To: design office
Subject: driverless pallet trucks for our parcel and mail depots

We are the state postal service. We will tender a four-year framework for 150 driverless low-lift pallet trucks a year, to take night pallet moves off our staff. The ceiling price is 45,000 euros a truck, navigation included. Our own workshops do the repairs, so wearing parts must be standard sizes that any dealer stocks.

The truck picks up 800 x 1,200 mm pallets to EN 13698-1 from the narrow end, through openings 100 mm high. A pallet weighs up to 2,000 kg with its load centre at 600 mm, stands up to 1.5 m high, and may be loaded 50 mm off centre. It must be raised at least 90 mm clear of the floor. Raising or lowering may take 8 s.

It travels at 1.0 m/s through an 8 h shift, on the move two thirds of the time, half of that laden, with 20 pallets an hour. It must charge without staff. Floors have dips of up to 10 mm and humps of up to 6 mm, and there is a short 5 % ramp.

Corridors and mezzanines limit it to 2.3 m long, 1.0 m wide, 2.0 m high and 1,100 kg with battery. It must turn within an outer radius of 2.0 m.

We cannot put wires or reflectors into the buildings, and staff leave pallets a little out of place. The truck must meet ISO 3691-4, and a person on foot must be able to take over and drive it.

---

**What the pallet and the floor demand**

I allow 950 kg for the truck, so it moves 2,950 kg laden. Rolling resistance at 2 % is 0.58 kN. On the ramp it needs 2,950 x 9.81 x 0.07 = 2.0 kN. The load wheels take about 79 % of the payload with the forks down and 83 % with them up. With the load 50 mm off centre, the worse fork's wheels carry about 10.2 kN down and 10.7 kN up.

**1. Wheels under the load, not a counterweight.** A truck with overhanging forks carries 2,000 kg 700 mm ahead of its front axle. At 1,100 kg its own centre of gravity would have to lie 1.27 m behind that axle. So load wheels sit in the fork tips and push down as the forks rise. The forks are 160 x 55 mm, 550 mm across both, and 85 mm high when lowered, 15 mm under the pallet's boards. They enter 1,150 mm, which puts the tips 95 mm under the third cross board.

**2. The battery bay rises with the forks.** Forks and bay are one welded body, guided by two 170 mm levers below and two equal links above. Over the 125 mm stroke it swings only 12 mm fore and aft. A mast with rollers would also guide it, but needs machined rails. The moving front wall never comes nearer than 25.5 mm to the frame sides, which is a finger's gap. A hand's gap would lengthen the truck, so a soft lip covers the slot at deck height.

**3. Two rams lift, one tube keeps the sides level.** Payload, bay, forks and battery weigh about 2,430 kg, or 23.8 kN. Two 35 mm bores have 1,924 mm², so the pressure is 124 bar before friction, under a 180 bar relief valve. A pump of 2.6 l/min raises them at 22.5 mm/s. Ball-screw jacks would need a brake and a means of keeping in step; here a check valve holds the load. Equal pressure cannot correct an off-centre load, so a 50 x 8 mm torsion tube ties the levers.

**4. Push rods and rockers in 55 mm of fork.** Each lever pushes a rod against a 29 mm lug on a rocker, whose 140 mm arm presses down a bogie. At the lowest position the worse rod carries 10.2 x 140 / 28.3 = 50 kN.
- The rod's front bush, 25 x 30 mm, sees 67 MPa.
- The fork is a 5 mm channel with two 10 mm stiffeners. About 2.4 kN m on 17,900 mm³, plus 50 kN on 2,040 mm², gives about 160 MPa in S355.
- The 22 mm rocker pin is the most highly stressed pin. It takes 25.5 kN at each end on a 22 mm lever, about 540 MPa, so it is hardened 42CrMo4.
- Two 80 x 70 mm wheels per fork halve the tread load, to about 5.3 kN at full lift. They are a size that dealers stock with the bearings fitted. These can't pass a collar, so the axles are plain.
- The bogie pin runs in flanged ISO 3547 bushes. Of the 5 mm on each side of the bogie, the flange fills 1.5 and two shim rings 3; a bush that filled it alone would have to be made to drawing.

**5. One steered drive wheel, sprung about a low pivot.** Two driven wheels would need two gearboxes, which the price does not favour. One 250 mm wheel, steered 90 degrees each way, turns the truck about its load axle. Unsprung swivel castors stand beside it, which keeps the body short.

Two springs give 3.35 kN, or 4.4 kN at the wheel by their lever of 358/272. With the unit's own weight the tread carries about 5.3 kN. The carrier's pivot lies 55 mm above the floor and 272 mm behind the wheel, so a newton of drive force takes off only 0.2 N, and the tyre grips with 2.8 kN at friction 0.6. A pivot at the carrier's own height, 320 mm, would leave 1.9 kN, too little for the ramp.

| Axis | Needed | Given |
|---|---|---|
| Traction | 72 N m level, 253 N m on the ramp | 220 N m rated, 480 peak |
| Parking brake | 1.45 kN on the ramp | 20 N m x 20 / 0.125 m = 3.2 kN; the tyre grips 2.8 |
| Steering at rest | 0.6 x 5.3 kN x 26.5 mm = 84 N m | 135 N m |
| Lift | 23.8 kN plus friction | 34.6 kN at 180 bar |

A four-point ball ring carries the gearbox. The motor stands upright on the carrier, so its leads do not twist with the steering.

**6. Seeing over the load.** The navigation lidar matches the walls of the hall. It scans at 1,800 mm; a 1.5 m load at full lift reaches 1,610 mm. It stands on a tube gantry cranked 242 mm toward the forks. Straight posts would push the 87 mm deep control box out over the handlebar's grips. A camera low on the fork-side wall finds misplaced pallets.

**7. Stopping for people.** A safety scanner looks ahead, and an 880 mm contact strip covers more than the pallet's width. Each fork tip has a distance sensor. A separate safety controller cuts the drives' torque and applies the brake without the navigation computer. Forks first, the truck is held to 0.3 m/s. The handlebar works only while an enabling switch is held.

**8. Energy.** Travel takes about 0.34 kW on average and everything else about 0.13 kW, so 8 h need 3.8 kWh. The 48 V, 120 Ah lithium battery holds 5.76 kWh at 72 kg. Lead-acid of equal use would add about 150 kg and take the whole mass margin. Contact pads on the side let the truck dock to charge.

**9. Plate work, because of the price.** At 150 a year, castings or pressings for the frame would not repay their tools. Frame, bay, forks and linkage are mostly laser-cut S355, welded.

**Leads and hoses that cross moving joints**

Battery leads hang in a loop and pass a tall slot in the bay's front wall. Hoses reach the rams through the frame shelves. Motor leads have slack for the suspension.

**Making**

- Plates: laser-cut, welded, then pin bores reamed in line while the frame is open; powder coat.
- Pins: turned, hardened and ground, mostly in wrapped bushes to ISO 3547.
- Gantry: sawn and mitred tube, one bent arch.
- Hood and deck cover: thermoformed ABS, with draft and round edges.
- Handlebar: turned aluminium stem, investment-cast guard, printed nylon head.
- Bought: drive gearbox, motors, ball ring, power pack, castors, load wheels, battery, controllers, sensors.

**Assembly and service**

1. Weld, ream and coat frame, load part and gantry.
2. Set the rods' length by their threaded eyes, and pin levers, rods, rockers and bogies into the load part.
3. Fit the controller plate and rams, then pin the load part to the frame.
4. Fit castors, carrier, power pack and springs; gearbox from below, motor from above.
5. Fit the hoses, fill, and bleed with the pump on a workshop supply.
6. Fit battery, electrics, gantry, sensors, covers and handlebar.

For a new ram seal, the top pin slides inward between the controllers. Castor shims come out as the drive tyre wears.

**Check against the brief**

| Target | Verdict |
|---|---|
| 2,000 kg at 600 mm, 50 mm off centre | Static strength met by calculation on a flat floor: forks 160 MPa against a yield of 355, rocker pin 540 against about 750; rocker pin to be proof-loaded; fatigue of the forks' welds and of that pin, at 160 pallets a shift, isn't shown and must be worked out; for a twisted floor see the castors below |
| EN 13698-1 pallet, 100 mm entry | Met: forks 85 mm high, up to 89 mm at the tips, as the rods are set in half turns |
| 90 mm clear of the floor | Met: 110 mm |
| 8 s | Met: 5.6 s up, 4.8 s down at rated flow |
| 1.0 m/s | Met drive end first and near straight ahead, with the 250 mm wheel at 76 rpm; 0.3 m/s forks first |
| 8 h shift, 20 pallets an hour | Needs 3.8 of 5.76 kWh by calculation; charge and pace to be tested |
| Charging without staff | Provided; docking to be tested |
| 10 mm dips, 6 mm humps | Met for the wheel alone while its tyre is new: wheel drops 12 mm, rises 8 mm; with the 3 mm of tyre worn off that a castor shim makes up for, with both castors in a dip, or with the castors on a hump and the wheel in a dip it falls short. The wheel must rise 10 + 6 = 16 mm and drop 16 + 3 = 19 mm, on softer springs; its room, grip and braking there, and what the castors then carry, have to be worked out |
| 5 % ramp | Met where the ramp is even; a 10 mm dip on it leaves 2.1 kN of grip against 2.0, and only 1.8 with 3 mm of tyre worn off. The softer springs must keep it above 2.0, to be tested |
| 2.3 x 1.0 x 2.0 m | Met: 2.045 x 0.88 x 1.81 m |
| 1,100 kg | Met at the 950 kg allowed; to be weighed |
| 2.0 m turning radius | Met: 1.81 m, forks down |
| 1.5 m load; no wires or reflectors | Met: the scan passes over the load |
| Misplaced pallets | To be tested |
| ISO 3691-4 | To be assessed |
| Driving by hand | Met: with the selector at manual, the handlebar steers, lifts, and drives at up to 0.3 m/s |
| Standard wearing parts | Partly met: wrapped bushes, bearings, clips, castors and load wheels are standard; pins are made to drawing, and the drive wheel's tread is rebonded. The load wheels' rating, 600 kg or 5.9 kN for the 5.3 kN that each carries, and their fit are to be checked with a dealer; would you keep the pins and treaded drive wheels as spares? |
| 45,000 euros | Not costed; plate work, one drive wheel and bought units serve it |

Weak spots I accept:
- The battery lifts out only with the gantry off, eight screws.
- The forks have no entry rollers, so they suit open pallets only.

One I do not accept: on a twisted floor one castor may briefly carry 5.4 kN, above its 4.4 kN rating; this needs a test. Castors rated for 600 kg, or 5.9 kN, must go in; their height and swing have to be checked.

The model that follows does not yet have the longer wheel travel or the stronger castors. Please do not release it for building before both are in, the fatigue sums are done and a dealer has confirmed the load wheels; your own repairs rest on these.

design.py (build123d, millimetres) builds the pieces and their assembly, and ends with product, the parts list, where each made piece names the folder of its shop programs. Its other words: bodies: what moves as one, the first standing still; joins: how the copies of a body hold; joints: a tree, each at 0 in the pose drawn; stops: copies that meet at the end of a range; loops: pins that close a linkage; couples: gears, screws, belts and cables; rolls: how it runs on the floor; springs: their two ends; cables: drawn only; order: each copy with the way it comes from, and how far; show: about six seconds of the product at work; along: threaded on before the wire is fixed; carries: the load of its use; yearly: how many are made in a year; spec: the ratings, loads, sizes and flows of such a product; drives: what moves each axis; tools: tool points with their payload; unit: two parts of one bought reducer or screw. Part 1 of 6:

FILE: design.py
"""Driverless low-lift pallet truck, 2 t. x runs toward the drive end from the fork-side wall; the forks stand 75 up."""

import functools
from math import acos, asin, atan2, cos, degrees, dist, pi, radians, sin, tan

from build123d import *


CUT = Mode.SUBTRACT
SIDES = (-1, 1)
CLEAR = {3: 3.4, 4: 4.5, 5: 5.5, 6: 6.6, 8: 9, 10: 11, 12: 13.5}  # ISO 273 clearance holes
WASHER_T, BAR_WASHER_T = 1.6, 3  # ISO 7089 and DIN 7349, M6
PLATE, THICK, HEAVY = 12, 15, 25  # plate gauges

# Lift
STROKE, LIFT = 125, 75
PIN, ROCKER_PIN, BIG_PIN, PIN_PLAY = 20, 22, 25, 0.04  # f7 pins in H7 bores
BUSH_OD = {PIN: 23, ROCKER_PIN: 25, BIG_PIN: 28}  # ISO 3547 wrapped bushes
BUSH_L, TUBE_BORE, WELD_PLAY = 20, 26, 0.1
BEARING_FIT, DOWEL_FIT, BUSH_FIT = 0.012, 0.03, 0.04  # interference of bearing seats, dowels and bushes
GROOVE_D, GROOVE_W, CLIP_T, END_PLAY = {PIN: 19, ROCKER_PIN: 21, BIG_PIN: 23.9}, 1.3, 1.2, 2  # DIN 471 circlips
PIN_HEAD, PIN_RIM, PIN_TAIL, LEAD_IN = 4, 3, 2, 0.8
SIDE_ROOM, SIDE_PLAY = 2.5, 0.5  # beside an eye in a welded clevis, and what a shim picked to suit leaves of it
CLEVIS_GAP = HEAVY + 2 * SIDE_ROOM
CLEVIS_W = CLEVIS_GAP + 2 * PLATE

# Forks
FORK_Y, FORK_W, FORK_H, FORK_T, FORK_R = 195, 160, 55, 5, 10
FORK_TOP = 85 + LIFT
STOP_L, STOP_H, HEEL_SCREW = 100, 26, (-65, FORK_TOP - 34)
FORK_L, LOAD_CENTRE = 1150, 600  # from the pallet stops; the tips reach 95 under the third cross board of an EN 13698-1 pallet
FORK_ROOT, FORK_TIP, NOSE_L, NOSE_W, NOSE_R, NOSE_H = 110, -STOP_L - FORK_L, 90, 124, 40, 45
FORK_END = FORK_TIP + NOSE_L
WINDOW_W, WINDOW = 106, (-1135, -818)
FORK_TOOLING = [(-780, 0), (60, 0)]  # tooling holes
STIFFENER_T, STIFFENER_TAIL, PIN_NOTCH = 10, 12, 36
TIP_SENSOR, TIP_SENSOR_X, TIP_SCREWS, TIP_SCREW_SINK = (40, 32, 12), FORK_TIP + FORK_T + 2, [(24, s * 10) for s in SIDES], 4
PALLET_SENSOR_AT, PALLET_SENSOR_X = (306, FORK_TOP + 18), (-6, 44)  # sees the edge of a pallet's deck, standing or lifted

# Linkage
LEVER, LEVER_ARM, LEVER_ARM_ANGLE, HUB_D, HUB_PROUD, LEVER_SHIM = 170, 41, -71, 38, 4, 1.5
ROD_EYE_D, ROD_EYE_W, PIN_FLAT, KEEPER = 40, 30, 13, (10, 20)
LEVER_GAP = ROD_EYE_W + 2
LEVER_W = LEVER_GAP + 2 * PLATE
HUB_L = LEVER_W + 2 * HUB_PROUD
CHEEK_GAP = HUB_L + 2 * (LEVER_SHIM + SIDE_PLAY)
TORSION_AT, TORSION_D, TORSION_WALL, TORSION_L = 66, 50, 8, 2 * FORK_Y - LEVER_W
LEVER_PIVOT = (155, 94 + LIFT)
LEVER_RISE = degrees(asin((LIFT - STROKE / 2) / LEVER))
LEVER_RUN = LEVER * cos(radians(LEVER_RISE))
LEVER_SWING = LEVER_RUN - (LEVER ** 2 - (STROKE / 2) ** 2) ** 0.5  # the bay comes this far forward at both ends of the stroke
LEVER_FOOT = (LEVER_PIVOT[0] + LEVER_RUN, LEVER_PIVOT[1] - LIFT + STROKE / 2)
ROCKER, ROCKER_LUG, ROCKER_LUG_ANGLE, ROCKER_W, ROCKER_SHIM = 140, 29, 77, 124, 2
ROCKER_PIVOT, BOSS_R = (-883, 41 + LIFT), 17  # lowered, bosses and stiffeners pass over a bottom board of 22
ROCKER_WEB, ROCKER_WEB_H = (-34, -14), 38
EYE_R, ROCKER_LUG_T, LUG_PIN_L, LUG_GROOVE, LUG_SCREW_D, LUG_SCREW_L = 15, 20, ROCKER_W - 2 * PLATE, 7, 5, 6
LOAD_WHEEL_D, LOAD_WHEEL_W, LOAD_HUB_D, TANDEM, BOGIE_GAP, BOGIE_T = 80, 70, 60, 104, 74, 8
LOAD_BEARING, LOAD_HUB_BORE = (20, 47, 14), 41  # bearing 6204
BOGIE_H, BOGIE_SWING, BOGIE_STOP_D = 2 * BOSS_R, 45, 8
ARM_FLANGE, ARM_BUSH_L, BOGIE_SHIM = (30, 1.5), 10, 1.5  # ISO 3547 flanged bush; with two shims a side it leaves the bogie 0.5 of play
BOGIE_STOP_R = (BOGIE_H + BOGIE_STOP_D) / 2 / cos(radians(BOGIE_SWING))
ROCKER_DROP = degrees(asin((ROCKER_PIVOT[1] - LOAD_WHEEL_D / 2) / ROCKER))
BOGIE_X = ROCKER_PIVOT[0] - ROCKER * cos(radians(ROCKER_DROP))
ROD_FRONT = (LEVER_PIVOT[0] + LEVER_ARM * cos(radians(LEVER_ARM_ANGLE - LEVER_RISE)), LEVER_PIVOT[1] + LEVER_ARM * sin(radians(LEVER_ARM_ANGLE - LEVER_RISE)))
ROD_REAR = (ROCKER_PIVOT[0] + ROCKER_LUG * cos(radians(ROCKER_LUG_ANGLE + ROCKER_DROP)), ROCKER_PIVOT[1] + ROCKER_LUG * sin(radians(ROCKER_LUG_ANGLE + ROCKER_DROP)))
ROD, ROD_CRANK, ROD_START, ROD_SHORT, ROD_CHEEK_T, ROD_THREAD, ROD_PITCH, ROD_THREAD_L = 32, 10, 62, 48, 20, 20, 1.5, 45
ROD_RUN = (dist(ROD_FRONT, ROD_REAR) ** 2 - ROD_CRANK ** 2) ** 0.5
ROD_L = round(ROD_RUN - ROD_START - ROD_SHORT)
ROD_SLOPE = degrees(atan2(ROD_FRONT[1] - ROD_REAR[1], ROD_FRONT[0] - ROD_REAR[0]) + atan2(ROD_CRANK, ROD_RUN))
LINK_Y, LUG_REACH, LUG_R = 265, 63, 21

# Battery bay
BAY_L, BAY_Y, BAY_TOP, BAY_FRONT, BAY_CROWN = 350, 341, 885, 315, 910  # through the whole stroke, wall and lid stay over 25 from frame sides, deck and gantry (ISO 13854, finger)
BAY_WALL, BACK_T, FRONT_T, BAY_FLOOR, FLOOR_T, CHEEK_NOSE, APRON_Z = THICK, HEAVY, HEAVY, 456, HEAVY, 27, 240
BAY_IN, FRONT_IN, FLOOR_UNDER = BAY_Y - BAY_WALL, BAY_FRONT - FRONT_T, BAY_FLOOR - FLOOR_T
LID_TOP, LID_T, LID_R, LID_FRONT, LID_Y = 902, 2, 6, FRONT_IN - 2, BAY_IN - 0.5
LID_SCREWS, LID_LEAD_X = [(LID_FRONT - 12, 810), (60, 786)], 230
GUIDE_L, GUIDE_W, GUIDE_TOE, GUIDE_PLAY = 135, 24, 40, 2
BATTERY = (BACK_T + GUIDE_PLAY, 232, 290, 778)  # x from, x to, half width, top
BATTERY_POLES, BATTERY_DATA, BATTERY_SOCKET, PLUG_END = (-138, -162), -108, (167, 207), 243
CLAMP_X, CLAMP_Y, BATTERY_FOOT = 256, 200, 6
FLOOR_LEAD, CHEEK_SNIPE = (75, 306), 35  # ways for the leads of the fork sensors
WALL_LEAD_Z, WALL_LEAD_HOLE, PALLET_CAMERA_Z, PALLET_CAMERA_PITCH, PALLET_CAMERA_L = 818, 22, 375, 76, 90

# Rams
RAM_X, RAM_FOOT_Z, RAM_TOP_Z = BAY_FRONT + LUG_REACH, 205, 465 + LIFT
RAM_D, BARREL_D, RAM_BORE, PISTON_ROD, PISTON_HEAD = 50, 45, 35, 28, 27
GLAND_THREAD, RAM_PITCH, RAM_THREAD, GLAND_RELIEF, GLAND_NECK, GLAND_NOSE = 39, 1.5, 13, 3, 36.7, 21
RAM_BASE, RAM_SPIGOT, RAM_PORT_Z, PORT_D = (-22, 42), 6, 28, 13.157  # G1/4 port
PORT_FACE, PORT_SEAT, FEED_X, FEED_D = 22, 22, -12, 7
ELBOW_REACH, ELBOW_LEG, ELBOW_TILT = 36, 28, 17
RAM_FLOOR = RAM_FOOT_Z + RAM_BASE[1] + RAM_SPIGOT
BARREL_L = RAM_SPIGOT + PISTON_HEAD + STROKE + GLAND_NOSE
GLAND_Z, GLAND_D, GLAND_H, BREATHER, SPANNER_HOLE = RAM_FOOT_Z + RAM_BASE[1] + BARREL_L, 51, 12, 3, 5
SEAL_D, SEAL_Z, WIPER_D, WIPER_Z = 27, (10, 16), 34, (6, 10)  # the seal stops 16 short of the base's seam
GUIDE_T, RAM_GAP, PISTON_GUIDE_Z, ROD_GUIDE_Z = 1.5, 0.2, (19, 24.6), (-10, -0.3)  # ISO 10766 groove lengths; only the guide rings touch bore and rod
PISTON_EYE = RAM_TOP_Z - LIFT - RAM_FLOOR
PISTON_L = PISTON_EYE + 18
LINK_FOOT = (RAM_X + LEVER_RUN, RAM_TOP_Z - LIFT + STROKE / 2)
RAM_LUG_Y = PISTON_ROD / 2 + SIDE_ROOM + PLATE / 2
LINK_LUG_Y = (CLEVIS_GAP + PLATE) / 2
TOP_PIN_Y = FORK_Y - RAM_LUG_Y - PLATE / 2
GRIPS = {"lever": CHEEK_GAP + 2 * HEAVY, "rod": LEVER_W, "link": CLEVIS_W, "top": LINK_Y + CLEVIS_W / 2 - TOP_PIN_Y, "rocker": FORK_W - 2 * FORK_T, "bogie": ROCKER_W}

# Drive frame
FRAME_X, FRAME_Y, FRAME_TOP, FRAME_BOTTOM = 352, 322, 810, 151
FRAME_IN = FRAME_Y - PLATE
VENT_W = 9
SIDE_HOLE, SIDE_HOLE_D = (410, 754), 10
CORNER_R = 3  # on corners of thick plate that a hand reaches
SIDE_TOOLING, CROSS_TOOLING, KEEL_TOOLING_Y = (560, 180), [(s * 120, 200) for s in SIDES], 38  # tooling holes, under skirt, hood and scanner
SKIRT_T, SKIRT_R, SKIRT_X, SKIRT_REAR = 10, 95, 598, 367
SKIRT_Z, SKIRT_BAND, SKIRT_NOTCH = (30, 240), (88, 138), (56, 74, 46)
SKIRT_HOLE, SKIRT_HOLE_D = (408, 144), 11
SKIRT_IN, SKIRT_Y = SKIRT_X + SKIRT_R, FRAME_Y - SKIRT_R
SHELF_TOP, CROSS_X, TOP_PLATE_Z, TOP_PLATE_T, BULKHEAD_T = 302, 283, 700, 20, 10
SHELF_UNDER, CHEEK_IN, CHEEK_OUT = SHELF_TOP - HEAVY, FORK_Y - CHEEK_GAP / 2, FORK_Y + CHEEK_GAP / 2 + HEAVY
CASTOR, CASTOR_TOP, CASTOR_HOLES, CASTOR_TRAIL, CASTOR_D, CASTOR_W = (515, 230), 130, 80, 35, 100, 40
CASTOR_PLATE, CASTOR_SHIM, CASTOR_SHIMS = 104, 3, 2  # a shim comes out for each 3 that the drive tyre wears
HOSE_HOLE, POWER_HOLE_Z, SWITCH_X, SWITCH_Y, SWITCH_Z, SWITCH_L = (RAM_X + PORT_FACE + ELBOW_REACH, 212), 650, BAY_FRONT + 18, -144, (372, 500), 50
POWER_SLOT, LEAD_WINDOW, LEAD_WINDOW_AT, RISER_SLOT = (70, 34), (40, 62), (395, -115), (368, 402, 92)

# Drive unit
DRIVE_X, WHEEL_D, WHEEL_W, WHEEL_HUB_D, WHEEL_WEB, WHEEL_RECESS, WHEEL_PILOT, WHEEL_PCD = 490, 250, 75, 200, (6, 22), 150, 60, 92
CLEVIS_REACH, CARRIER_LEG, CARRIER_WEB_Z = 40, (296, 368), 100
CARRIER_PIVOT = (CROSS_X - HEAVY - CLEVIS_REACH, 55)  # low and far back: a newton of drive or brake force takes only 0.2 off the wheel
CARRIER_Z, CARRIER_LUG_Y, CARRIER_NOSE, CARRIER_BORE, CARRIER_RISE = 320, 115, 612, 90, 4.7
SUSPENSION = (-2.6, 1.8)  # the wheel drops 12 and rises 8
CARRIER_TOP = CARRIER_Z + HEAVY
SPRING_AT, SPRING_D, SPRING_WIRE, SPRING_COILS, SPRING_L, SPRING_FREE, SPRING_CAP_T = (576, 164), 56, 8, 9, 122, 162, 8
POST_D, POST_WALL, POST_L, POST_SLOT = 20, 3.5, CARRIER_TOP + SPRING_L - SHELF_TOP, 46
MODULE, RING_TEETH, PINION_TEETH, BACKLASH, GEAR_W, GEAR_WEB, GEAR_Z, GEAR_PILOT = 3, 84, 18, 0.2, 28, 8, 284, 166
PINION_Y, PINION_Z, PINION_BORE, KEY_W, KEYWAY = MODULE * (RING_TEETH + PINION_TEETH) / 2, GEAR_Z + 3, 20, 6, 12.8  # DIN 6885 key 6 x 6
RING_D, RING_OUTER_PCD, RING_INNER_PCD, RING_SEAT, COUNTERBORE = 214, 190, 126, 304, (14.5, 9)
MOTOR_PCD, MOTOR_FLANGE, MOTOR_H, BRAKE_H, BRAKE_PCD, ENCODER_H, ENCODER_PCD = 176, 12, 220, 44, 96, 30, 70
STEER_HOLES, STEER_PILOT, STEER_STOP_R, STEER_STOP_D = 66, 40, 140, 16
ANGLE_TEETH, ANGLE_WAY = 14, -11 * 360 / RING_TEETH  # the steering encoder's own pinion, and where it meshes
ANGLE_AT = polar(MODULE * (RING_TEETH + ANGLE_TEETH) / 2, ANGLE_WAY)
ANGLE_Z, ANGLE_W, ANGLE_HUB, ANGLE_SHAFT, ANGLE_FLAT, ANGLE_SCREW_Z = 296, 12, (24, 22), 10, 4, 17
ANGLE_D, ANGLE_H, ANGLE_PILOT, ANGLE_PITCH, ANGLE_EARS = 36, 36, 20, 46, 120
LAYSHAFT_Y, FIRST_STAGE, SECOND_STAGE = 68, 4, 5
PACK, PACK_Z, PACK_BLOCK, PACK_HOLES, VALVE_Y = (490, -178), 520, 104, 76, -14

# Hood and deck cover, drawn in a frame that leans back with them
COWL_ORIGIN, COWL_LEAN, COWL_Y, COWL_R, COWL_CROWN, COWL_DRAFT = (588, 110), 9, 308, 52, 1600, 3
HOOD_L, HOOD_T, DECK_T, SEAM, GRIP_SLOT = 578, 2.8, 2.8, 2, (394, 9)
HOOD_NOTCH = (116, 104)
DECK_TOP, DECK_REAR, DECK_NOTCH, DECK_POST, STEM_HOLE = 814, -120, (-26, 263), (372, 226), 98
TRUNK_NOTCH = (-86, -50, 234)
HUMP, HUMP_X, HUMP_Y, HUMP_R = 4, 448, 80, 8
GAUGE_AT, CUT_OFF_AT, SOUNDER_AT, SELECTOR_AT = (-122, 748), (468, -115), (410, -64), (440, 125)
KEY_AT, RESET_AT, CUT_OFF_TRAVEL, CUT_OFF_NECK = (400, -175), (440, 165), 5, 805
FINGER_ROOM = 14  # under the pressed cut-off button, to pull it out again
COVER_SCREW_Y, LUG_L, LUG_T, BUFFER, DECK_POST_L = 236, 24, 6, 8, 100

# Bumper and scanner
BUMPER_NOSE, BUMPER_R, BUMPER_Y, BUMPER_Z, RAIL_T, STRIP_T, STRIP_H = 795, 720, 440, 40, 20, 20, 24
RAIL_R = BUMPER_R - STRIP_T
BUMPER_ANGLE = degrees(asin(BUMPER_Y / BUMPER_R))
CARRIER_T, BUMPER_LEAD, BUMPER_SCREWS = 6, (110, 68), [(y, 108) for y in (-190, -125, 125, 190)]
SCANNER_X, SCANNER_Z, SCANNER_HOLES = 702, SKIRT_NOTCH[1] + 6, [(x, y) for x, y in ((24, -28), (24, 28))]

# Gantry
TUBE_L, TUBE_W, TUBE_T, TUBE_R, GANTRY_Y = 80, 40, 5, 8, 288
FOOT_X, POST_X, KNEE_Z, CRANK_ANGLE, ARCH_Z, ARCH_TOP, ARCH_R = 398, 156, 980, 49, 1540, 1792, 140
CRANK_L = (FOOT_X - POST_X) / sin(radians(CRANK_ANGLE))
SHOULDER_Z = KNEE_Z + CRANK_L * cos(radians(CRANK_ANGLE))
FOOT_Z, FOOT_LEAD_Z = TOP_PLATE_Z + PLATE, 930
FOOT_SCREWS = [(372, 251), (424, 251), (456, 251), (456, 284)]
UPPER_BAR_Z, LOWER_BAR_ALONG, ARM_Z, ARM_CAP_T, ARM_HOLES = 1232, 70, 1462, 8, 48
SEAL_BAR_T, SEAL_BAR_Z, LIP_T, LIP_Z = 5, (735, 800), 3, (778, 798, 806)
FOOT_GUARD_W, FOOT_GUARD_Z = 28, (FRAME_TOP + 2, 960)
BOOM_L, BOOM_W, BOOM_H, BOOM_T, BOOM_R, BOOM_Z = 220, 40, 20, 3, 4, ARCH_TOP - TUBE_W / 2
HEIGHT, LIDAR_X, LIDAR_D, LIDAR_Z, PAD_T = 1810, 478, 66, BOOM_Z - BOOM_H / 2, 8  # it scans at 1800, over the arch
LIDAR_HOLES, YOKE_PITCH, WARNING_X, WARNING_D, WARNING_PITCH = [(0, s * 12) for s in SIDES], 32, 398, 40, 50
CAMERA_AT, CAMERA_TILT, CAMERA_W, YOKE_T = (541, 1692), 42, 60, 3

# Control box
BOX_X, BOX_Y, BOX_Z, BOX_T, BOX_R, BOX_EDGE, BOX_LIP = (393, 480), 328, (1328, 1590), 1.5, 1.5, 16, 44
BOX_MID = (BOX_Z[0] + BOX_Z[1]) / 2
BOX_SCREW_X, BOX_SCREW_Y = 449, 250
SCREEN_AT, SCREEN, LAMP_AT, LAMP_PITCH, LAMP_PANE = (166, 1446), (180, 120), (-152, 1480), (27, 30), (168, 176)
LAMP_CELLS = [(-1, 2), (1, 2), (-2, 1), (0, 1), (2, 1), (-1, 0), (1, 0), (-2, -1), (0, -1), (2, -1), (-1, -2), (1, -2)]
LAMP_BOARD, LAMP_HOLES, LAMP_STANDOFF, LAMP_PLUG, BOARD_T = (196, 190), (184, 150), 16, (70, 78), 1.6
STOP_AT, AERIAL_AT, TRUNK_AT, STOP_HOLE = (444, 1468), (414, -300), (418, -300), 22.3
RACK_T, SLEEVE_D = 6, 18

# Handlebar
TILLER_X, TILLER_SWING, STEM_Z, STEM_SOCKET, STEM_PCD = 460, 45, (811, 1015), 89, 40
GRIP_AT, GRIP_Y, GRIP_BAR, NECK_TOP, HEAD_TILT, HEAD_FACE = (60, 1100), (142, 166), 14, 1046, 14, (40, 1120)
TILLER_BEARING, HOUSING_D, HOUSING_PILOT, HOUSING_FLANGE, HOUSING_PCD, HOUSING_Z = (25, 47, 12), 86, 70, 116, 100, (704, 790)  # bearing 6005
SHAFT_D, SHAFT_BORE, SHAFT_END, COLLAR_D, COLLAR_Z, BAR_END = 30, 12, 680, 40, (791, 809), 10
TILLER_STOP_R, TILLER_STOP_Z, STOP_PIN, STOP_PIN_L = 34, sum(COLLAR_Z) / 2, 10, 32
TILLER_STOP_ANGLE = TILLER_SWING + degrees(asin(STOP_PIN / TILLER_STOP_R))
BRIDGE, BRIDGE_HOLES, SENSOR_PITCH, SET_SCREW_Z = (110, 190), (60, 164), 72, (838, 861, 884)
ANCHOR_X, ANCHOR_REACH, ANCHOR_THREAD = 366, 10, 6
CENTRING_D, CENTRING_WIRE, CENTRING_COILS, CENTRING_FREE, CENTRING_L = 12, 1.6, 16, 46, TILLER_X - COLLAR_D / 2 - ANCHOR_X - 2 * ANCHOR_REACH
THUMB_SWING, THUMB_SHAFT, THUMB_Y, TRAVEL_SENSOR_D, HEAD_Y = 25, 20, (49, 63), 28, 46
BELLY_AT, BELLY_STEP, BELLY_TRAVEL, BELLY_GUIDE_Y = (96, 1116), 1098, 4, 24
SHOULDER_D, SHOULDER_L, INSERT_L, BELLY_POCKET = 6, 30, 8, 10  # ISO 7379 shoulder screws
BELLY_SPRING_D, BELLY_WIRE, BELLY_COILS, BELLY_FREE, BELLY_SPRING_L = 9, 0.8, 5, 18.5, BELLY_POCKET + BELLY_TRAVEL

# Electric units: middle, length, width and height; each has a screw ear at two ends
EAR, EAR_T = 12, 3
PANEL_T, PANEL_SCREWS, CHARGER_AT, CHARGER_PITCH = 6, [(-26, 404), (4, 404), (-14, 612), (14, 612)], (480, 420), 56
CONTACT_PLATE, CONTACT_PAD, CONTACT_PITCH, CONTACT_RAMP, CONTACT_SEAT = (170, 90, 14), (26, 17), 54, 30, 6
PIN_LANE = 17  # kept free above and below the top pins, so that they slide inward past the controllers
TOP_UNITS = {"traction": ((452, 166), 120, 128, 62), "switch": (CUT_OFF_AT, 72, 36, 40), "fuse": ((455, -168), 60, 44, 40), "contactor": ((497, -213), 50, 40, 46),
             "precharge": ((503, -262), 34, 30, 26)}
PANEL_UNITS = {"steering": ((66, 452), 104, 96, 22), "converter": ((-84, 452), 84, 84, 28), "hub": ((-84, 614), 84, 88, 40), "safety": ((84, 614), 84, 88, 40)}
BOX_UNITS = {"computer": ((-130, BOX_MID), 130, 190, 42), "radio": ((150, BOX_MID), 80, 90, 26)}
UNITS = {**TOP_UNITS, **PANEL_UNITS, **BOX_UNITS, "charge": (CHARGER_AT, 76, 60, 40), "junction": ((300, 715), 66, 36, 22)}


# Drawing aids

def polar(r, angle, centre=(0, 0)):
    return centre[0] + r * cos(radians(angle)), centre[1] + r * sin(radians(angle))


def ring(pcd, count, start=0, centre=(0, 0)):
    return [polar(pcd / 2, start + 360 * k / count, centre) for k in range(count)]


def grid(dx, dy, centre=(0, 0)):
    return [(centre[0] + i * dx / 2, centre[1] + j * dy / 2) for i in SIDES for j in SIDES]


def mirrored(corners, k=0):
    """Half an outline, followed by its mirror image in coordinate k."""
    return [*corners, *[tuple(-v if i == k else v for i, v in enumerate(c)) for c in corners[::-1] if c[k]]]


def ears(*units):
    centres = []
    for unit in units:
        (u, v), length, _, _ = UNITS[unit]
        reach = (length + EAR) / 2
        centres += [(u + s * reach, v) if unit in (*TOP_UNITS, "charge") else (u, v + s * reach) for s in SIDES]
    return centres


def outline(*corners):
    """A face through corners (x, y), rounded where a radius follows."""
    if sum(a[0] * b[1] - a[1] * b[0] for a, b in zip(corners, corners[1:] + corners[:1])) < 0:
        corners = corners[::-1]
    with BuildSketch(mode=Mode.PRIVATE) as face:
        Polygon(*[c[:2] for c in corners], align=None)
        for x, y, *radius in corners:
            if radius:
                fillet(face.vertices().sort_by_distance((x, y, 0))[0], radius[0])
    return face.sketch


def lobes(*circles):
    """The face that a belt round circles (x, y, r) encloses; they are listed anticlockwise."""
    pairs = zip(circles, circles[1:] + circles[:1])
    normals = [degrees(atan2(b[1] - a[1], b[0] - a[0]) - acos((a[2] - b[2]) / dist(a[:2], b[:2]))) for a, b in pairs]
    with BuildSketch(mode=Mode.PRIVATE) as face:
        with BuildLine():
            for k, (x, y, r) in enumerate(circles):
                start, end, after = normals[k - 1], normals[k], circles[(k + 1) % len(circles)]
                if r:
                    ThreePointArc(*[polar(r, start + (end - start) % 360 * f, (x, y)) for f in (0, 0.5, 1)])
                Line(polar(r, end, (x, y)), polar(after[2], end, after))
        make_face()
    return face.sketch


def strip(corners, radius, thickness):
    """The section of a bent sheet: corners lie on its left face, radius is the inside one."""
    ways = [atan2(b[1] - a[1], b[0] - a[0]) for a, b in zip(corners, corners[1:])]
    left, right = [], []
    for k, (x, y) in enumerate(corners):
        before, after = ways[max(k - 1, 0)], ways[min(k, len(ways) - 1)]
        turn = (after - before + pi) % (2 * pi) - pi
        radii = [(radius,), (radius + thickness,)][::1 if turn > 0 else -1] if turn else [(), ()]
        left.append((x, y, *radii[0]))
        right.append((*polar(thickness / cos(turn / 2), degrees(before + turn / 2) - 90, (x, y)), *radii[1]))
    return outline(*left, *right[::-1])


def gear(teeth):
    """Involute teeth of 20 degrees, the first on +x."""
    pitch = MODULE * teeth / 2
    base, tip, root = pitch * cos(radians(20)), pitch + MODULE, pitch - 1.25 * MODULE
    involute = lambda r: tan(acos(base / r)) - acos(base / r)
    half = lambda r: degrees((pi * MODULE / 2 - BACKLASH) / (2 * pitch) + involute(pitch) - involute(max(r, base)))
    foot = max(base, root)
    with BuildSketch(mode=Mode.PRIVATE) as face:
        with BuildLine():
            for a in (360 * k / teeth for k in range(teeth)):
                for s in SIDES:
                    ThreePointArc(*[polar(r, a + s * half(r)) for r in (foot, (0.55 * foot + 0.45 * tip), tip)])
                    if foot > root:
                        Line(polar(root, a + s * half(root)), polar(foot, a + s * half(root)))
                ThreePointArc(polar(tip, a - half(tip)), polar(tip, a), polar(tip, a + half(tip)))
                Line(polar(root, a + half(root)), polar(root, a + 360 / teeth - half(root)))
        make_face()
    return face.sketch


def holes(d, *centres):
    """Round holes in the open sketch."""
    with Locations(*centres):
        Circle(d / 2, mode=CUT)


def block(xs, ys, zs, mode=Mode.ADD, r=0, along=Axis.Z):
    """A block between the given faces, with its edges along one axis rounded."""
    solid = Solid.make_box(*(abs(b - a) for a, b in (xs, ys, zs)), Plane((min(xs), min(ys), min(zs))))
    add(solid.fillet(r, solid.edges().filter_by(along)) if r else solid, mode=mode)


def rounds(d, start, end, *centres, plane=Plane.XY, mode=Mode.ADD):
    """Round bosses or holes square to a plane, from start to end."""
    for u, v in centres or [(0, 0)]:
        add(plane * Pos(u, v, min(start, end)) * Solid.make_cylinder(d / 2, abs(end - start)), mode=mode)


def spun(*corners):
    """A half section (radius, z), to be revolved about z."""
    return Plane.XZ * outline(*corners)


def seat(at, normal, x_dir=None):
    """The place of a piece whose z points along the normal."""
    return Plane(at, x_dir, normal).location if x_dir else Plane(origin=at, z_dir=normal).location


def swung(at, y, angle=0):
    """The place of a piece that lies at (x, z) in side view, turned anticlockwise."""
    return Pos(at[0], y, at[1]) * Rot(0, -angle, 0)


ALONG_Y = Plane((0, 0, 0), (0, 0, 1), (0, 1, 0))  # its coordinates are z and x
X, Y, Z = Vector(1, 0, 0), Vector(0, 1, 0), Vector(0, 0, 1)


# Drive frame

def make_frame_side():
    with BuildPart() as part:
        with BuildSketch(Plane.XZ):
            add(outline((FRAME_X, FRAME_BOTTOM), (SKIRT_X, FRAME_BOTTOM), (SKIRT_X, 440, 1100), (554, 680, 400), (506, FRAME_TOP, 55), (FRAME_X, FRAME_TOP, 4)))
            with Locations(*[(426 + 2 * k, 712 - 18 * k) for k in range(9)]):
                SlotOverall(36, VENT_W, mode=CUT)
            with Locations(*[(446, 268 - 17 * k) for k in range(4)]):
                SlotOverall(76, VENT_W, mode=CUT)
            holes(SIDE_HOLE_D, SIDE_HOLE, SIDE_TOOLING)
        extrude(amount=PLATE / 2, both=True)
    return part.part


def make_contact_side():
    with BuildPart() as part:
        add(make_frame_side())
        rounds(6, -PLATE, PLATE, *[(CHARGER_AT[0] + s * CHARGER_PITCH / 2, CHARGER_AT[1]) for s in SIDES], plane=Plane.XZ, mode=CUT)
        rounds(5, -PLATE, PLATE, *ears("charge"), plane=Plane.XZ, mode=CUT)
        rounds(24, -PLATE, PLATE, CHARGER_AT, plane=Plane.XZ, mode=CUT)
    return part.part


def skirt_corner(side, stations, beyond):
    """What is cut from the rolled corner: all between the heights at (angle, z) and the height beyond."""
    sections = []
    for angle, z in stations:
        corners = [(SKIRT_X + r * sin(radians(angle)), side * (SKIRT_Y + r * cos(radians(angle))), h) for r, h in ((SKIRT_R - 5, z), (SKIRT_R + 15, z), (SKIRT_R + 15, beyond), (SKIRT_R - 5, beyond))]
        sections.append(Wire.make_polygon(corners))
    return Solid.make_loft(sections)


def make_skirt():
    low, high = SKIRT_Z
    with BuildPart() as part:
        with BuildSketch(Plane.XY.offset(low)):
            add(strip(mirrored([(SKIRT_REAR, -FRAME_Y), (SKIRT_IN, -FRAME_Y)], 1), SKIRT_R, SKIRT_T))
        extrude(amount=high - low)
        with BuildSketch(Plane.XZ):
            add(outline((SKIRT_REAR - 9, 165), (500, 190), (570, high), (570, 300), (SKIRT_REAR - 9, 300)))
            add(outline((SKIRT_REAR - 9, 20), (440, 20), (440, low), (SKIRT_REAR, low, 35), (SKIRT_REAR, 90), (SKIRT_REAR - 9, 90)))
            with Locations(SKIRT_HOLE):
                Circle(SKIRT_HOLE_D / 2)
        extrude(amount=BAY_Y, both=True, mode=CUT)
        for side in SIDES:
            add(skirt_corner(side, [(6, high + 2), (20, 232), (34, 212), (48, 184), (62, 158), (76, 143), (90, SKIRT_BAND[1])], 300), mode=CUT)
            add(skirt_corner(side, [(40, low - 2), (50, 36), (60, 48), (70, 66), (80, 81), (90, SKIRT_BAND[0])], 0), mode=CUT)
        with BuildSketch(Plane.YZ.offset(SKIRT_IN - 5)):
            half, floor, keel = SKIRT_NOTCH
            add(outline(*mirrored([(SKIRT_Y, 300), (SKIRT_Y, SKIRT_BAND[1]), (half, SKIRT_BAND[1], 8), (half, floor, 4)])))
            add(outline(*mirrored([(SKIRT_Y, 0), (SKIRT_Y, SKIRT_BAND[0]), (half + 34, SKIRT_BAND[0], 10), (half + 10, keel, 10)])))
            with Locations(*BUMPER_SCREWS):
                Circle(4)
        extrude(amount=20, mode=CUT)
        rounds(CLEAR[4], keel, floor, *[(SKIRT_IN + SKIRT_T / 2, s * KEEL_TOOLING_Y) for s in SIDES], mode=CUT)
    return part.part


def make_frame_shelf():
    with BuildPart() as part:
        with BuildSketch():
            add(outline((CROSS_X, 140), (424, 140), (460, 190, 10), (522, 190, 10), (548, 140), (624, 140, 8), (614, 256, 8), (580, 294), (550, 294), (550, FRAME_IN), (FRAME_X, FRAME_IN), (CROSS_X, CHEEK_OUT)))
            holes(GLAND_D + 7, (RAM_X, FORK_Y))
            holes(26, HOSE_HOLE)
            holes(12, SPRING_AT)
        extrude(amount=HEAVY / 2, both=True)
    return part.part


def make_frame_cheek():
    with BuildPart() as part:
        with BuildSketch(Plane.XZ):
            add(outline((CROSS_X, SHELF_UNDER), (CROSS_X, 126, 20), (360, 126, 20), (414, 190, 20), (414, SHELF_UNDER)))
            holes(BIG_PIN, LEVER_FOOT, (RAM_X, RAM_FOOT_Z))
        extrude(amount=HEAVY / 2, both=True)
    return part.part


def make_cross_plate():
    """The levers pass beside it, the carrier's legs through its two slots."""
    foot, inner, outer = CARRIER_PIVOT[1] - LUG_R, CARRIER_LUG_Y - CLEVIS_GAP / 2, CARRIER_LUG_Y + CLEVIS_GAP / 2
    with BuildPart() as part:
        with BuildSketch(Plane.YZ):
            add(outline(*mirrored([(CHEEK_OUT, SHELF_TOP), (CHEEK_OUT, 225), (CHEEK_IN, 225, 8), (CHEEK_IN, foot, 10),
                                   (outer, foot, CORNER_R), (outer, CARRIER_WEB_Z, 6), (inner, CARRIER_WEB_Z, 6), (inner, foot, CORNER_R)])))
            holes(CLEAR[6], *CROSS_TOOLING)
        extrude(amount=-HEAVY)
    return part.part


def make_carrier_clevis():
    with BuildPart() as part:
        with BuildSketch(Plane.XZ):
            add(lobes((0, 0, LUG_R), (CLEVIS_REACH, -LUG_R, 0), (CLEVIS_REACH, 35, 0)))
            holes(PIN, (0, 0))
        extrude(amount=PLATE / 2, both=True)
    return part.part


def make_bulkhead():
    with BuildPart() as part:
        with BuildSketch(Plane.YZ):
            add(outline(*mirrored([(162, TOP_PLATE_Z - TOP_PLATE_T), (162, SHELF_TOP), (140, SHELF_TOP), (140, CARRIER_TOP + CARRIER_RISE, 3)])))
            with Locations((0, POWER_HOLE_Z)):
                SlotOverall(*POWER_SLOT, mode=CUT)
            holes(18, *[(SWITCH_Y, z) for z in SWITCH_Z])
            holes(6, *PANEL_SCREWS)
        extrude(amount=BULKHEAD_T)
    return part.part


def make_top_plate():
    rear, front, end = RISER_SLOT
    with BuildPart() as part:
        with BuildSketch():
            add(outline(*mirrored([(FRAME_X, FRAME_IN), (440, FRAME_IN), (440, 294), (522, 294), (553, 256), (558, 216), (538, 216, 6), (538, 70, 10), (rear, 70, 10)], 1)))
            add(outline((rear, 0), (front, 0), (front, end, 10), (rear, end, 10)), mode=CUT)
            holes(10, *[(x, s * y) for x, y in FOOT_SCREWS for s in SIDES])
            holes(8, *grid(*BRIDGE_HOLES, (TILLER_X, 0)))
            holes(6, *[(DECK_POST[0], s * DECK_POST[1]) for s in SIDES])
            holes(5, *ears(*TOP_UNITS))
            holes(WALL_LEAD_HOLE, (FOOT_X, GANTRY_Y))
            with Locations(LEAD_WINDOW_AT):
                RectangleRounded(*LEAD_WINDOW, 10, mode=CUT)
        extrude(amount=-TOP_PLATE_T)
    return part.part


def make_anchor_post():
    high = TILLER_STOP_Z - TOP_PLATE_Z
    with BuildPart() as part:
        with BuildSketch(Plane.YZ):
            add(outline(*mirrored([(20, 0), (10, high + 8, 4)])))
            holes(6, (0, high))
        extrude(amount=-ANCHOR_THREAD)
    return part.part


def make_pivot_lug():
    with BuildPart() as part:
        with BuildSketch(Plane.XZ):
            add(lobes((-LUG_REACH, -LUG_R, 0), (0, 0, LUG_R), (-LUG_REACH, 75, 0)))
            holes(PIN, (0, 0))
        extrude(amount=PLATE / 2, both=True)
    return part.part


def make_link_hanger():
    top = TOP_PLATE_Z - TOP_PLATE_T - LINK_FOOT[1]
    with BuildPart() as part:
        with BuildSketch(Plane.XZ):
            add(lobes((-72, top, 0), (0, 0, LUG_R), (-8, top, 0)))
            holes(PIN, (0, 0))
        extrude(amount=PLATE / 2, both=True)
    return part.part


def make_castor_seat():
    with BuildPart() as part:
        with BuildSketch():
            add(outline(*mirrored([(60, -58, 10), (60, FRAME_Y - CASTOR[1])])))
            holes(10, *grid(CASTOR_HOLES, CASTOR_HOLES))
        extrude(amount=THICK)
    return part.part


def make_castor_shim():
    with BuildPart() as part:
        with BuildSketch():
            RectangleRounded(CASTOR_PLATE, CASTOR_PLATE, 10)
            holes(CLEAR[10], *grid(CASTOR_HOLES, CASTOR_HOLES))
        extrude(amount=CASTOR_SHIM)
    return part.part


def make_castor_gusset():
    high = SHELF_UNDER - FRAME_BOTTOM
    with BuildPart() as part:
        with BuildSketch(Plane.YZ):
            add(outline((-130, 0), (-10, 0), (0, 10), (0, high - 10), (-10, high), (-100, high)))
        extrude(amount=HEAVY / 2, both=True)
    return part.part


def make_pack_hanger():
    with BuildPart() as part:
        with BuildSketch(Plane.YZ):
            add(outline(*mirrored([(PACK_BLOCK / 2, TOP_PLATE_Z - TOP_PLATE_T - PACK_Z), (PACK_BLOCK / 2, -25, 8)])))
            holes(8, *[(s * PACK_HOLES / 2, 0) for s in SIDES])
        extrude(amount=-PLATE)
    return part.part


def make_cover_lug():
    with BuildPart() as part:
        with BuildSketch():
            add(outline(*mirrored([(15, -LUG_L), (15, 10, 8)])))
            holes(6, (0, 0))
        extrude(amount=-LUG_T)
    return part.part


# Battery bay and forks

def make_bay_side():
    with BuildPart() as part:
        with BuildSketch(Plane.XZ):
            add(outline((0, BAY_TOP), (0, 100, 35), (150, 100, 90), (232, 136, 80), (BAY_L, 150, 4), (BAY_L, BAY_TOP, 4)))
            add(outline((22, 848, 7), (256, 852, 14), (256, 792, 24), (135, 790, 70)), mode=CUT)
            holes(40, LEVER_PIVOT)
            holes(CLEAR[6], *LID_SCREWS)
        extrude(amount=BAY_WALL / 2, both=True)
    return part.part


def make_back_wall():
    outer, inner = FORK_Y + FORK_W / 2 + 0.5, FORK_Y - FORK_W / 2 - 0.5
    with BuildPart() as part:
        with BuildSketch(Plane.YZ):
            add(outline(*mirrored([(150, 846, 25), (186, BAY_TOP, 25), (BAY_IN, BAY_TOP), (BAY_IN, 138), (outer, 138), (outer, FORK_TOP, 15), (inner, FORK_TOP, 15), (inner, 138), (inner - 25, 138), (inner - 45, 165, 15)])))
            holes(WALL_LEAD_HOLE, (0, WALL_LEAD_Z))
            holes(6, *[(s * PALLET_CAMERA_PITCH / 2, PALLET_CAMERA_Z) for s in SIDES])
            holes(18, PALLET_SENSOR_AT)
        extrude(amount=BACK_T)
    return part.part


def make_front_wall():
    with BuildPart() as part:
        with BuildSketch(Plane.YZ):
            add(outline(*mirrored([(BAY_IN, FLOOR_UNDER), (BAY_IN, BAY_TOP), (258, BAY_TOP, 10), (238, BAY_CROWN, 30)])))
            with Locations((0, POWER_HOLE_Z + LIFT - STROKE / 2)):
                RectangleRounded(70, STROKE + 50, 17, mode=CUT)
            holes(5, *ears("junction"))
        extrude(amount=-FRONT_T)
    return part.part


def make_bay_floor():
    with BuildPart() as part:
        with BuildSketch():
            add(outline(*mirrored([(BACK_T, BAY_IN), (FRONT_IN, BAY_IN)], 1)))
            holes(WALL_LEAD_HOLE, FLOOR_LEAD)
            holes(10, *[(CLAMP_X, s * CLAMP_Y) for s in SIDES])
        extrude(amount=-FLOOR_T)
    return part.part


def make_bay_cheek():
    x, z = LEVER_PIVOT
    with BuildPart() as part:
        with BuildSketch(Plane.XZ):
            add(lobes((BACK_T, z, 0), (x, z + 2, CHEEK_NOSE), (x + CHEEK_NOSE, FLOOR_UNDER, 0), (BACK_T, FLOOR_UNDER, 0)))
            add(outline((BACK_T, FORK_TOP), (x, FORK_TOP), (x, z + 9), (BACK_T, z + 9)))
            add(outline((0, FORK_TOP), (FORK_ROOT + 4, FORK_TOP), (FORK_ROOT + 4, 100), (0, 100)), mode=CUT)
            add(outline((BACK_T, FLOOR_UNDER), (BACK_T + CHEEK_SNIPE, FLOOR_UNDER), (BACK_T, FLOOR_UNDER - CHEEK_SNIPE)), mode=CUT)
            holes(BIG_PIN, LEVER_PIVOT)
        extrude(amount=HEAVY / 2, both=True)
    return part.part


def make_bay_apron():
    """Closes cheeks, floor and back wall to a box, which carries a load that lies off centre from fork to fork."""
    with BuildPart() as part:
        block((0, HEAVY), (-BAY_IN, BAY_IN), (APRON_Z, FLOOR_UNDER))
    return part.part


def make_fork():
    with BuildPart() as part:
        with BuildSketch(Plane.YZ.offset(FORK_END)):
            add(strip(mirrored([(-FORK_W / 2, -FORK_H), (-FORK_W / 2, 0)]), FORK_R, FORK_T))
        extrude(amount=FORK_ROOT - FORK_END)
        block(WINDOW, (-WINDOW_W / 2, WINDOW_W / 2), (-FORK_R, 1), CUT, 20)
        rounds(CLEAR[6], -FORK_T, 0, *FORK_TOOLING, mode=CUT)
        with BuildSketch(Plane.XZ):  # room for the rocker pin's head and circlip
            with Locations((ROCKER_PIVOT[0], -FORK_H)):
                SlotCenterToCenter(2 * (ROCKER_PIVOT[1] - FORK_TOP + FORK_H), PIN_NOTCH, rotation=90)
        extrude(amount=FORK_W, both=True, mode=CUT)
        rounds(CLEAR[10], -FORK_W, FORK_W, (HEEL_SCREW[0], HEEL_SCREW[1] - FORK_TOP), plane=Plane.XZ, mode=CUT)
    return part.part


def nose_corners(inset):
    """Half of the nose's outside, moved in by inset."""
    slant = atan2((FORK_W - NOSE_W) / 2, NOSE_L)
    return [(0, FORK_W / 2 - inset / cos(slant)), (inset - NOSE_L, NOSE_W / 2 - inset * tan(pi / 4 - slant / 2))]


def make_fork_nose():
    with BuildPart() as part:
        with BuildSketch():
            add(strip(mirrored(nose_corners(FORK_T), 1), NOSE_R, FORK_T))
        extrude(amount=-NOSE_H)
    return part.part


def make_fork_tip():
    start, corner = nose_corners(FORK_T + 0.04)
    with BuildPart() as part:
        with BuildSketch():
            add(outline(*mirrored([start, (*corner, NOSE_R)], 1)))
        extrude(amount=-FORK_T)
    return part.part


def make_sensor_lug():
    """Welded inside the nose; the tip sensor hangs from it and looks out under the nose's edge."""
    length, width, _ = TIP_SENSOR
    with BuildPart() as part:
        with BuildSketch():
            add(outline(*mirrored([(FORK_TIP + FORK_T - TIP_SENSOR_X, width / 2 + 4), (length, width / 2 + 4, 5)], 1)))
            holes(4, *TIP_SCREWS)
        extrude(amount=PAD_T)
    return part.part


def make_fork_stiffener():
    """Its belly is a skid with a ramp each way, and its tail runs on beside the window."""
    x, z = ROCKER_PIVOT[0], ROCKER_PIVOT[1] - FORK_TOP
    top, bottom = -FORK_T - FORK_R, 3 - FORK_H
    tail, belly, end = top - STIFFENER_TAIL, z - BOSS_R, FORK_END + 10
    with BuildPart() as part:
        with BuildSketch(Plane.XZ):
            add(outline((FORK_ROOT, top), (end, top), (end, tail), (x - 120, tail, 20), (x - 85, bottom, 30), (x - 20, belly, 60), (x + 20, belly, 60), (x + 110, bottom, 60), (FORK_ROOT, bottom)))
            holes(ROCKER_PIN, (x, z))
            holes(10, (HEEL_SCREW[0], HEEL_SCREW[1] - FORK_TOP))
        extrude(amount=STIFFENER_T / 2, both=True)
    return part.part


def make_fork_gusset():
    """Ties a web of the fork to the back wall."""
    with BuildPart() as part:
        with BuildSketch(Plane.XZ):
            add(outline((BACK_T, FORK_TOP - FORK_H + 3), (FORK_ROOT, FORK_TOP - FORK_H + 3, 8), (FORK_ROOT, FORK_TOP + 40, 40), (BACK_T + 20, FORK_TOP + 220), (BACK_T, FORK_TOP + 220)))
        extrude(amount=THICK / 2, both=True)
    return part.part


def make_pallet_stop():
    """Lies against the fork's heel and butts on the back wall; it stops the pallet short of the camera."""
    with BuildPart() as part:
        with BuildSketch(Plane.XZ):
            add(outline((0, FORK_TOP - FORK_H + 3), (0, FORK_TOP + STOP_H), (-STOP_L, FORK_TOP + STOP_H, 4), (-STOP_L, FORK_TOP - FORK_H + 3, 12)))
            holes(CLEAR[10], HEEL_SCREW)
        extrude(amount=STIFFENER_T / 2, both=True)
    return part.part


def make_lid():
    bend, rear, hem, way = LID_R + LID_T, BACK_T, 772, WALL_LEAD_HOLE / 2
    with BuildPart() as part:
        with BuildSketch(Plane.YZ.offset(rear + bend + 2)):
            add(strip(mirrored([(-LID_Y, hem), (-LID_Y, LID_TOP)]), LID_R, LID_T))
        extrude(amount=LID_FRONT - rear - bend - 2)
        with BuildSketch(Plane.XZ):
            add(strip([(rear, 836), (rear, LID_TOP), (rear + bend + 3, LID_TOP)], LID_R, LID_T))
        extrude(amount=LID_Y - bend - 2, both=True)
        with BuildSketch(Plane.XZ):  # way for the camera's lead, open below so that the lid lifts off its grommet
            with Locations((LID_LEAD_X, WALL_LEAD_Z)):
                Circle(way)
            add(outline((LID_LEAD_X - way + 2, hem), (LID_LEAD_X + way - 2, hem), (LID_LEAD_X + way - 2, WALL_LEAD_Z), (LID_LEAD_X - way + 2, WALL_LEAD_Z)))
        extrude(amount=BAY_Y, mode=CUT)
        rounds(8.7, -BAY_Y, BAY_Y, *LID_SCREWS, plane=Plane.XZ, mode=CUT)
    return part.part


def make_battery_guide():
    """Lies round a front corner of the battery."""
    with BuildPart() as part:
        with BuildSketch():
            add(outline((-GUIDE_L, 0), (0, 0, 4), (0, -GUIDE_TOE), (GUIDE_W, -GUIDE_TOE, 4), (GUIDE_W, GUIDE_W, 4), (-GUIDE_L, GUIDE_W)))
        extrude(amount=PLATE / 2, both=True)
    return part.part


# Linkage

LEVER_EYE = polar(LEVER_ARM, LEVER_ARM_ANGLE)


def make_lever_plate():
    with BuildPart() as part:
        with BuildSketch(Plane.XZ):
            add(lobes((0, 0, 30), (*LEVER_EYE, 22), (LEVER, 0, 28)))
            holes(HUB_D, (0, 0), (LEVER, 0))
            holes(BIG_PIN, LEVER_EYE)
        extrude(amount=PLATE / 2, both=True)
    return part.part


def make_pin_keeper():
    """Welded beside the flat of the rod pin's head, so that the pin turns in its bush and never in the lever."""
    with BuildPart() as part:
        block((0, KEEPER[0]), (-KEEPER[1] / 2, KEEPER[1] / 2), (-PIN_HEAD, 0))
    return part.part


def make_lever_hub():
    """Stands proud of the lever's plates, for a fillet weld on their outer faces; a bush is pressed flush into each end of its plain bore."""
    R, r, h = (HUB_D - WELD_PLAY) / 2, BUSH_OD[BIG_PIN] / 2, HUB_L / 2
    with BuildPart() as part:
        revolve(spun(*mirrored([(r, h - LEAD_IN), (r + LEAD_IN, h), (R - LEAD_IN, h), (R, h - LEAD_IN)], 1)))
    return part.part


def make_torsion_tube():
    """Welded between both levers, it keeps the two sides of the lift in step."""
    with BuildPart() as part:
        rounds(TORSION_D, 0, TORSION_L)
        rounds(TORSION_D - 2 * TORSION_WALL, 0, TORSION_L, mode=CUT)
    return part.part


LUG_EYE = polar(ROCKER_LUG, ROCKER_LUG_ANGLE)
LUG_SCREW = swung(LUG_EYE, 0, -90)  # its z points forward, out of the eye's unloaded side
BOSS, BOSS_NOSE = (0, 0, BOSS_R), (10, -2, BOSS_R - 2)  # thin below the pivot, and thick ahead of it, where the pin bears

def make_rocker_arm():
    stop = polar(BOGIE_STOP_R, 90 - ROCKER_DROP, (-ROCKER, 0))
    with BuildPart() as part:
        with BuildSketch(Plane.XZ):
            add(lobes(BOSS_NOSE, (-45, 21, 12), (*stop, 9), (-ROCKER, 0, BOSS_R)))
            holes(BOGIE_STOP_D - DOWEL_FIT, stop)
            holes(BUSH_OD[ROCKER_PIN], (0, 0))
            holes(BUSH_OD[PIN], (-ROCKER, 0))
        extrude(amount=PLATE / 2, both=True)
    return part.part


def make_rocker_web():
    """Stands behind the rod's eye; it carries the middle lug, and ties the arms against a side knock on the wheels."""
    with BuildPart() as part:
        with BuildSketch(Plane.YZ.offset(ROCKER_WEB[0])):
            Rectangle(LUG_PIN_L - 2 * PLATE, ROCKER_WEB_H, align=(Align.CENTER, Align.MIN))
        extrude(amount=ROCKER_WEB[1] - ROCKER_WEB[0])
    return part.part


def make_arm_bush():
    """Its flange lies on the arm's inner face."""
    flange, thick = ARM_FLANGE
    return stepped(PIN + 0.02, (flange, -thick, 0), (BUSH_OD[PIN] + BUSH_FIT, 0, ARM_BUSH_L))


def make_rocker_lug():
    """The middle one of three eyes; 6 clear of each cheek of the rod, for its fillet welds."""
    with BuildPart() as part:
        with BuildSketch(Plane.XZ):
            add(lobes((*LUG_EYE, EYE_R), (ROCKER_WEB[1], ROCKER_WEB_H, 0), (ROCKER_WEB[1], 12, 0)))
            holes(PIN, LUG_EYE)
        extrude(amount=ROCKER_LUG_T / 2, both=True)
        rounds(LUG_SCREW_D, 0, EYE_R + 1, plane=Plane(LUG_SCREW), mode=CUT)
    return part.part


def make_arm_lug():
    """Welded flat on an arm; the two are reamed together for one bush, flush with the lug's inner face, which takes the rod's push straight to the pin's end."""
    with BuildPart() as part:
        with BuildSketch(Plane.XZ):
            add(lobes(BOSS, BOSS_NOSE, (*LUG_EYE, EYE_R), (ROCKER_WEB[0], ROCKER_WEB_H - 3, 6), (-56, 6, 12)))
            holes(BUSH_OD[ROCKER_PIN], (0, 0))
            holes(PIN, LUG_EYE)
        extrude(amount=PLATE / 2, both=True)
    return part.part


def make_top_link():
    with BuildPart() as part:
        with BuildSketch(Plane.XZ):
            add(lobes((0, 0, LUG_R), (LEVER, 0, LUG_R)))
            holes(BUSH_OD[PIN], (0, 0), (LEVER, 0))
        extrude(amount=HEAVY / 2, both=True)
    return part.part


def make_push_rod():
    with BuildPart() as part:
        with BuildSketch(Plane.YZ):
            Rectangle(ROD, ROD)
        extrude(amount=-ROD_L)
        rounds(ROD_THREAD, -ROD_THREAD_L, 0, plane=Plane.YZ, mode=CUT)
        rounds(ROD_THREAD - ROD_PITCH, -ROD_THREAD_L - 8, 0, plane=Plane.YZ, mode=CUT)
    return part.part


def make_rod_cheek():
    with BuildPart() as part:
        with BuildSketch(Plane.XZ):
            add(outline((0, -6), (32, -6, 12), (52, -20), (135, -20), (135, 0), (62, 4), (34, 12, 30), (0, EYE_R - 0.2)))  # hollow below, to pass over the rocker pin
            Circle(EYE_R)
            holes(BUSH_OD[PIN], (0, 0))
        extrude(amount=ROD_CHEEK_T / 2, both=True)
    return part.part


def make_bogie_plate():
    with BuildPart() as part:
        with BuildSketch(Plane.XZ):
            SlotCenterToCenter(TANDEM, BOGIE_H)
            holes(PIN, (0, 0))
            holes(PIN - BEARING_FIT, (-TANDEM / 2, 0), (TANDEM / 2, 0))
        extrude(amount=BOGIE_T / 2, both=True)
    return part.part


def pin_end(d, grip):
    """Radii and heights of a pin's end: circlip groove, tail and lead-in."""
    r, g, z = (d - PIN_PLAY) / 2, GROOVE_D[d] / 2, grip + END_PLAY
    end = z + GROOVE_W + PIN_TAIL
    return [(r, z), (g, z), (g, z + GROOVE_W), (r, z + GROOVE_W), (r, end - LEAD_IN), (r - LEAD_IN, end), (0, end)]


def headed_pin(d, grip):
    rim = d / 2 + PIN_RIM
    with BuildPart() as part:
        revolve(spun((0, -PIN_HEAD), (rim - LEAD_IN, -PIN_HEAD), (rim, LEAD_IN - PIN_HEAD), (rim, 0), ((d - PIN_PLAY) / 2, 0), *pin_end(d, grip)))
    return part.part


def make_lever_pin():
    return headed_pin(BIG_PIN, GRIPS["lever"])


def make_rod_pin():
    with BuildPart() as part:
        add(headed_pin(BIG_PIN, GRIPS["rod"]))
        block((PIN_FLAT, BIG_PIN), (-BIG_PIN, BIG_PIN), (-PIN_HEAD, 0), CUT)
    return part.part


def make_link_pin():
    return headed_pin(PIN, GRIPS["link"])


def make_lug_pin():
    """Has no head, so that it passes the rocker's arm; a set screw in its groove keeps it."""
    r, g, h = (PIN - PIN_PLAY) / 2, GROOVE_D[PIN] / 2, LUG_PIN_L / 2
    with BuildPart() as part:
        revolve(spun(*mirrored([(g, LUG_GROOVE / 2), (r, LUG_GROOVE / 2), (r, h - LEAD_IN), (r - LEAD_IN, h), (0, h)], 1)))
    return part.part


def make_top_pin():
    return headed_pin(PIN, GRIPS["top"])


def make_rocker_pin():
    return headed_pin(ROCKER_PIN, GRIPS["rocker"])


def make_bogie_pin():
    return headed_pin(PIN, GRIPS["bogie"])


AXLE_SEAT = LOAD_WHEEL_W / 2 - LOAD_BEARING[2]
AXLE_GRIP = BOGIE_GAP / 2 + BOGIE_T + 1  # room for the plate's tolerance and its coat
AXLE_END = AXLE_GRIP + GROOVE_W + 1.5


def make_load_axle():
    """Plain between its grooves, so that it slides through a wheel whose bearings are fitted."""
    r, g = PIN / 2, GROOVE_D[PIN] / 2
    half = [(0, AXLE_END - 3.5), (2, AXLE_END), (r - 0.5, AXLE_END), (r, AXLE_END - 0.5), (r, AXLE_GRIP + GROOVE_W), (g, AXLE_GRIP + GROOVE_W), (g, AXLE_GRIP), (r, AXLE_GRIP)]
    with BuildPart() as part:
        revolve(spun(*mirrored(half, 1)))
    return part.part
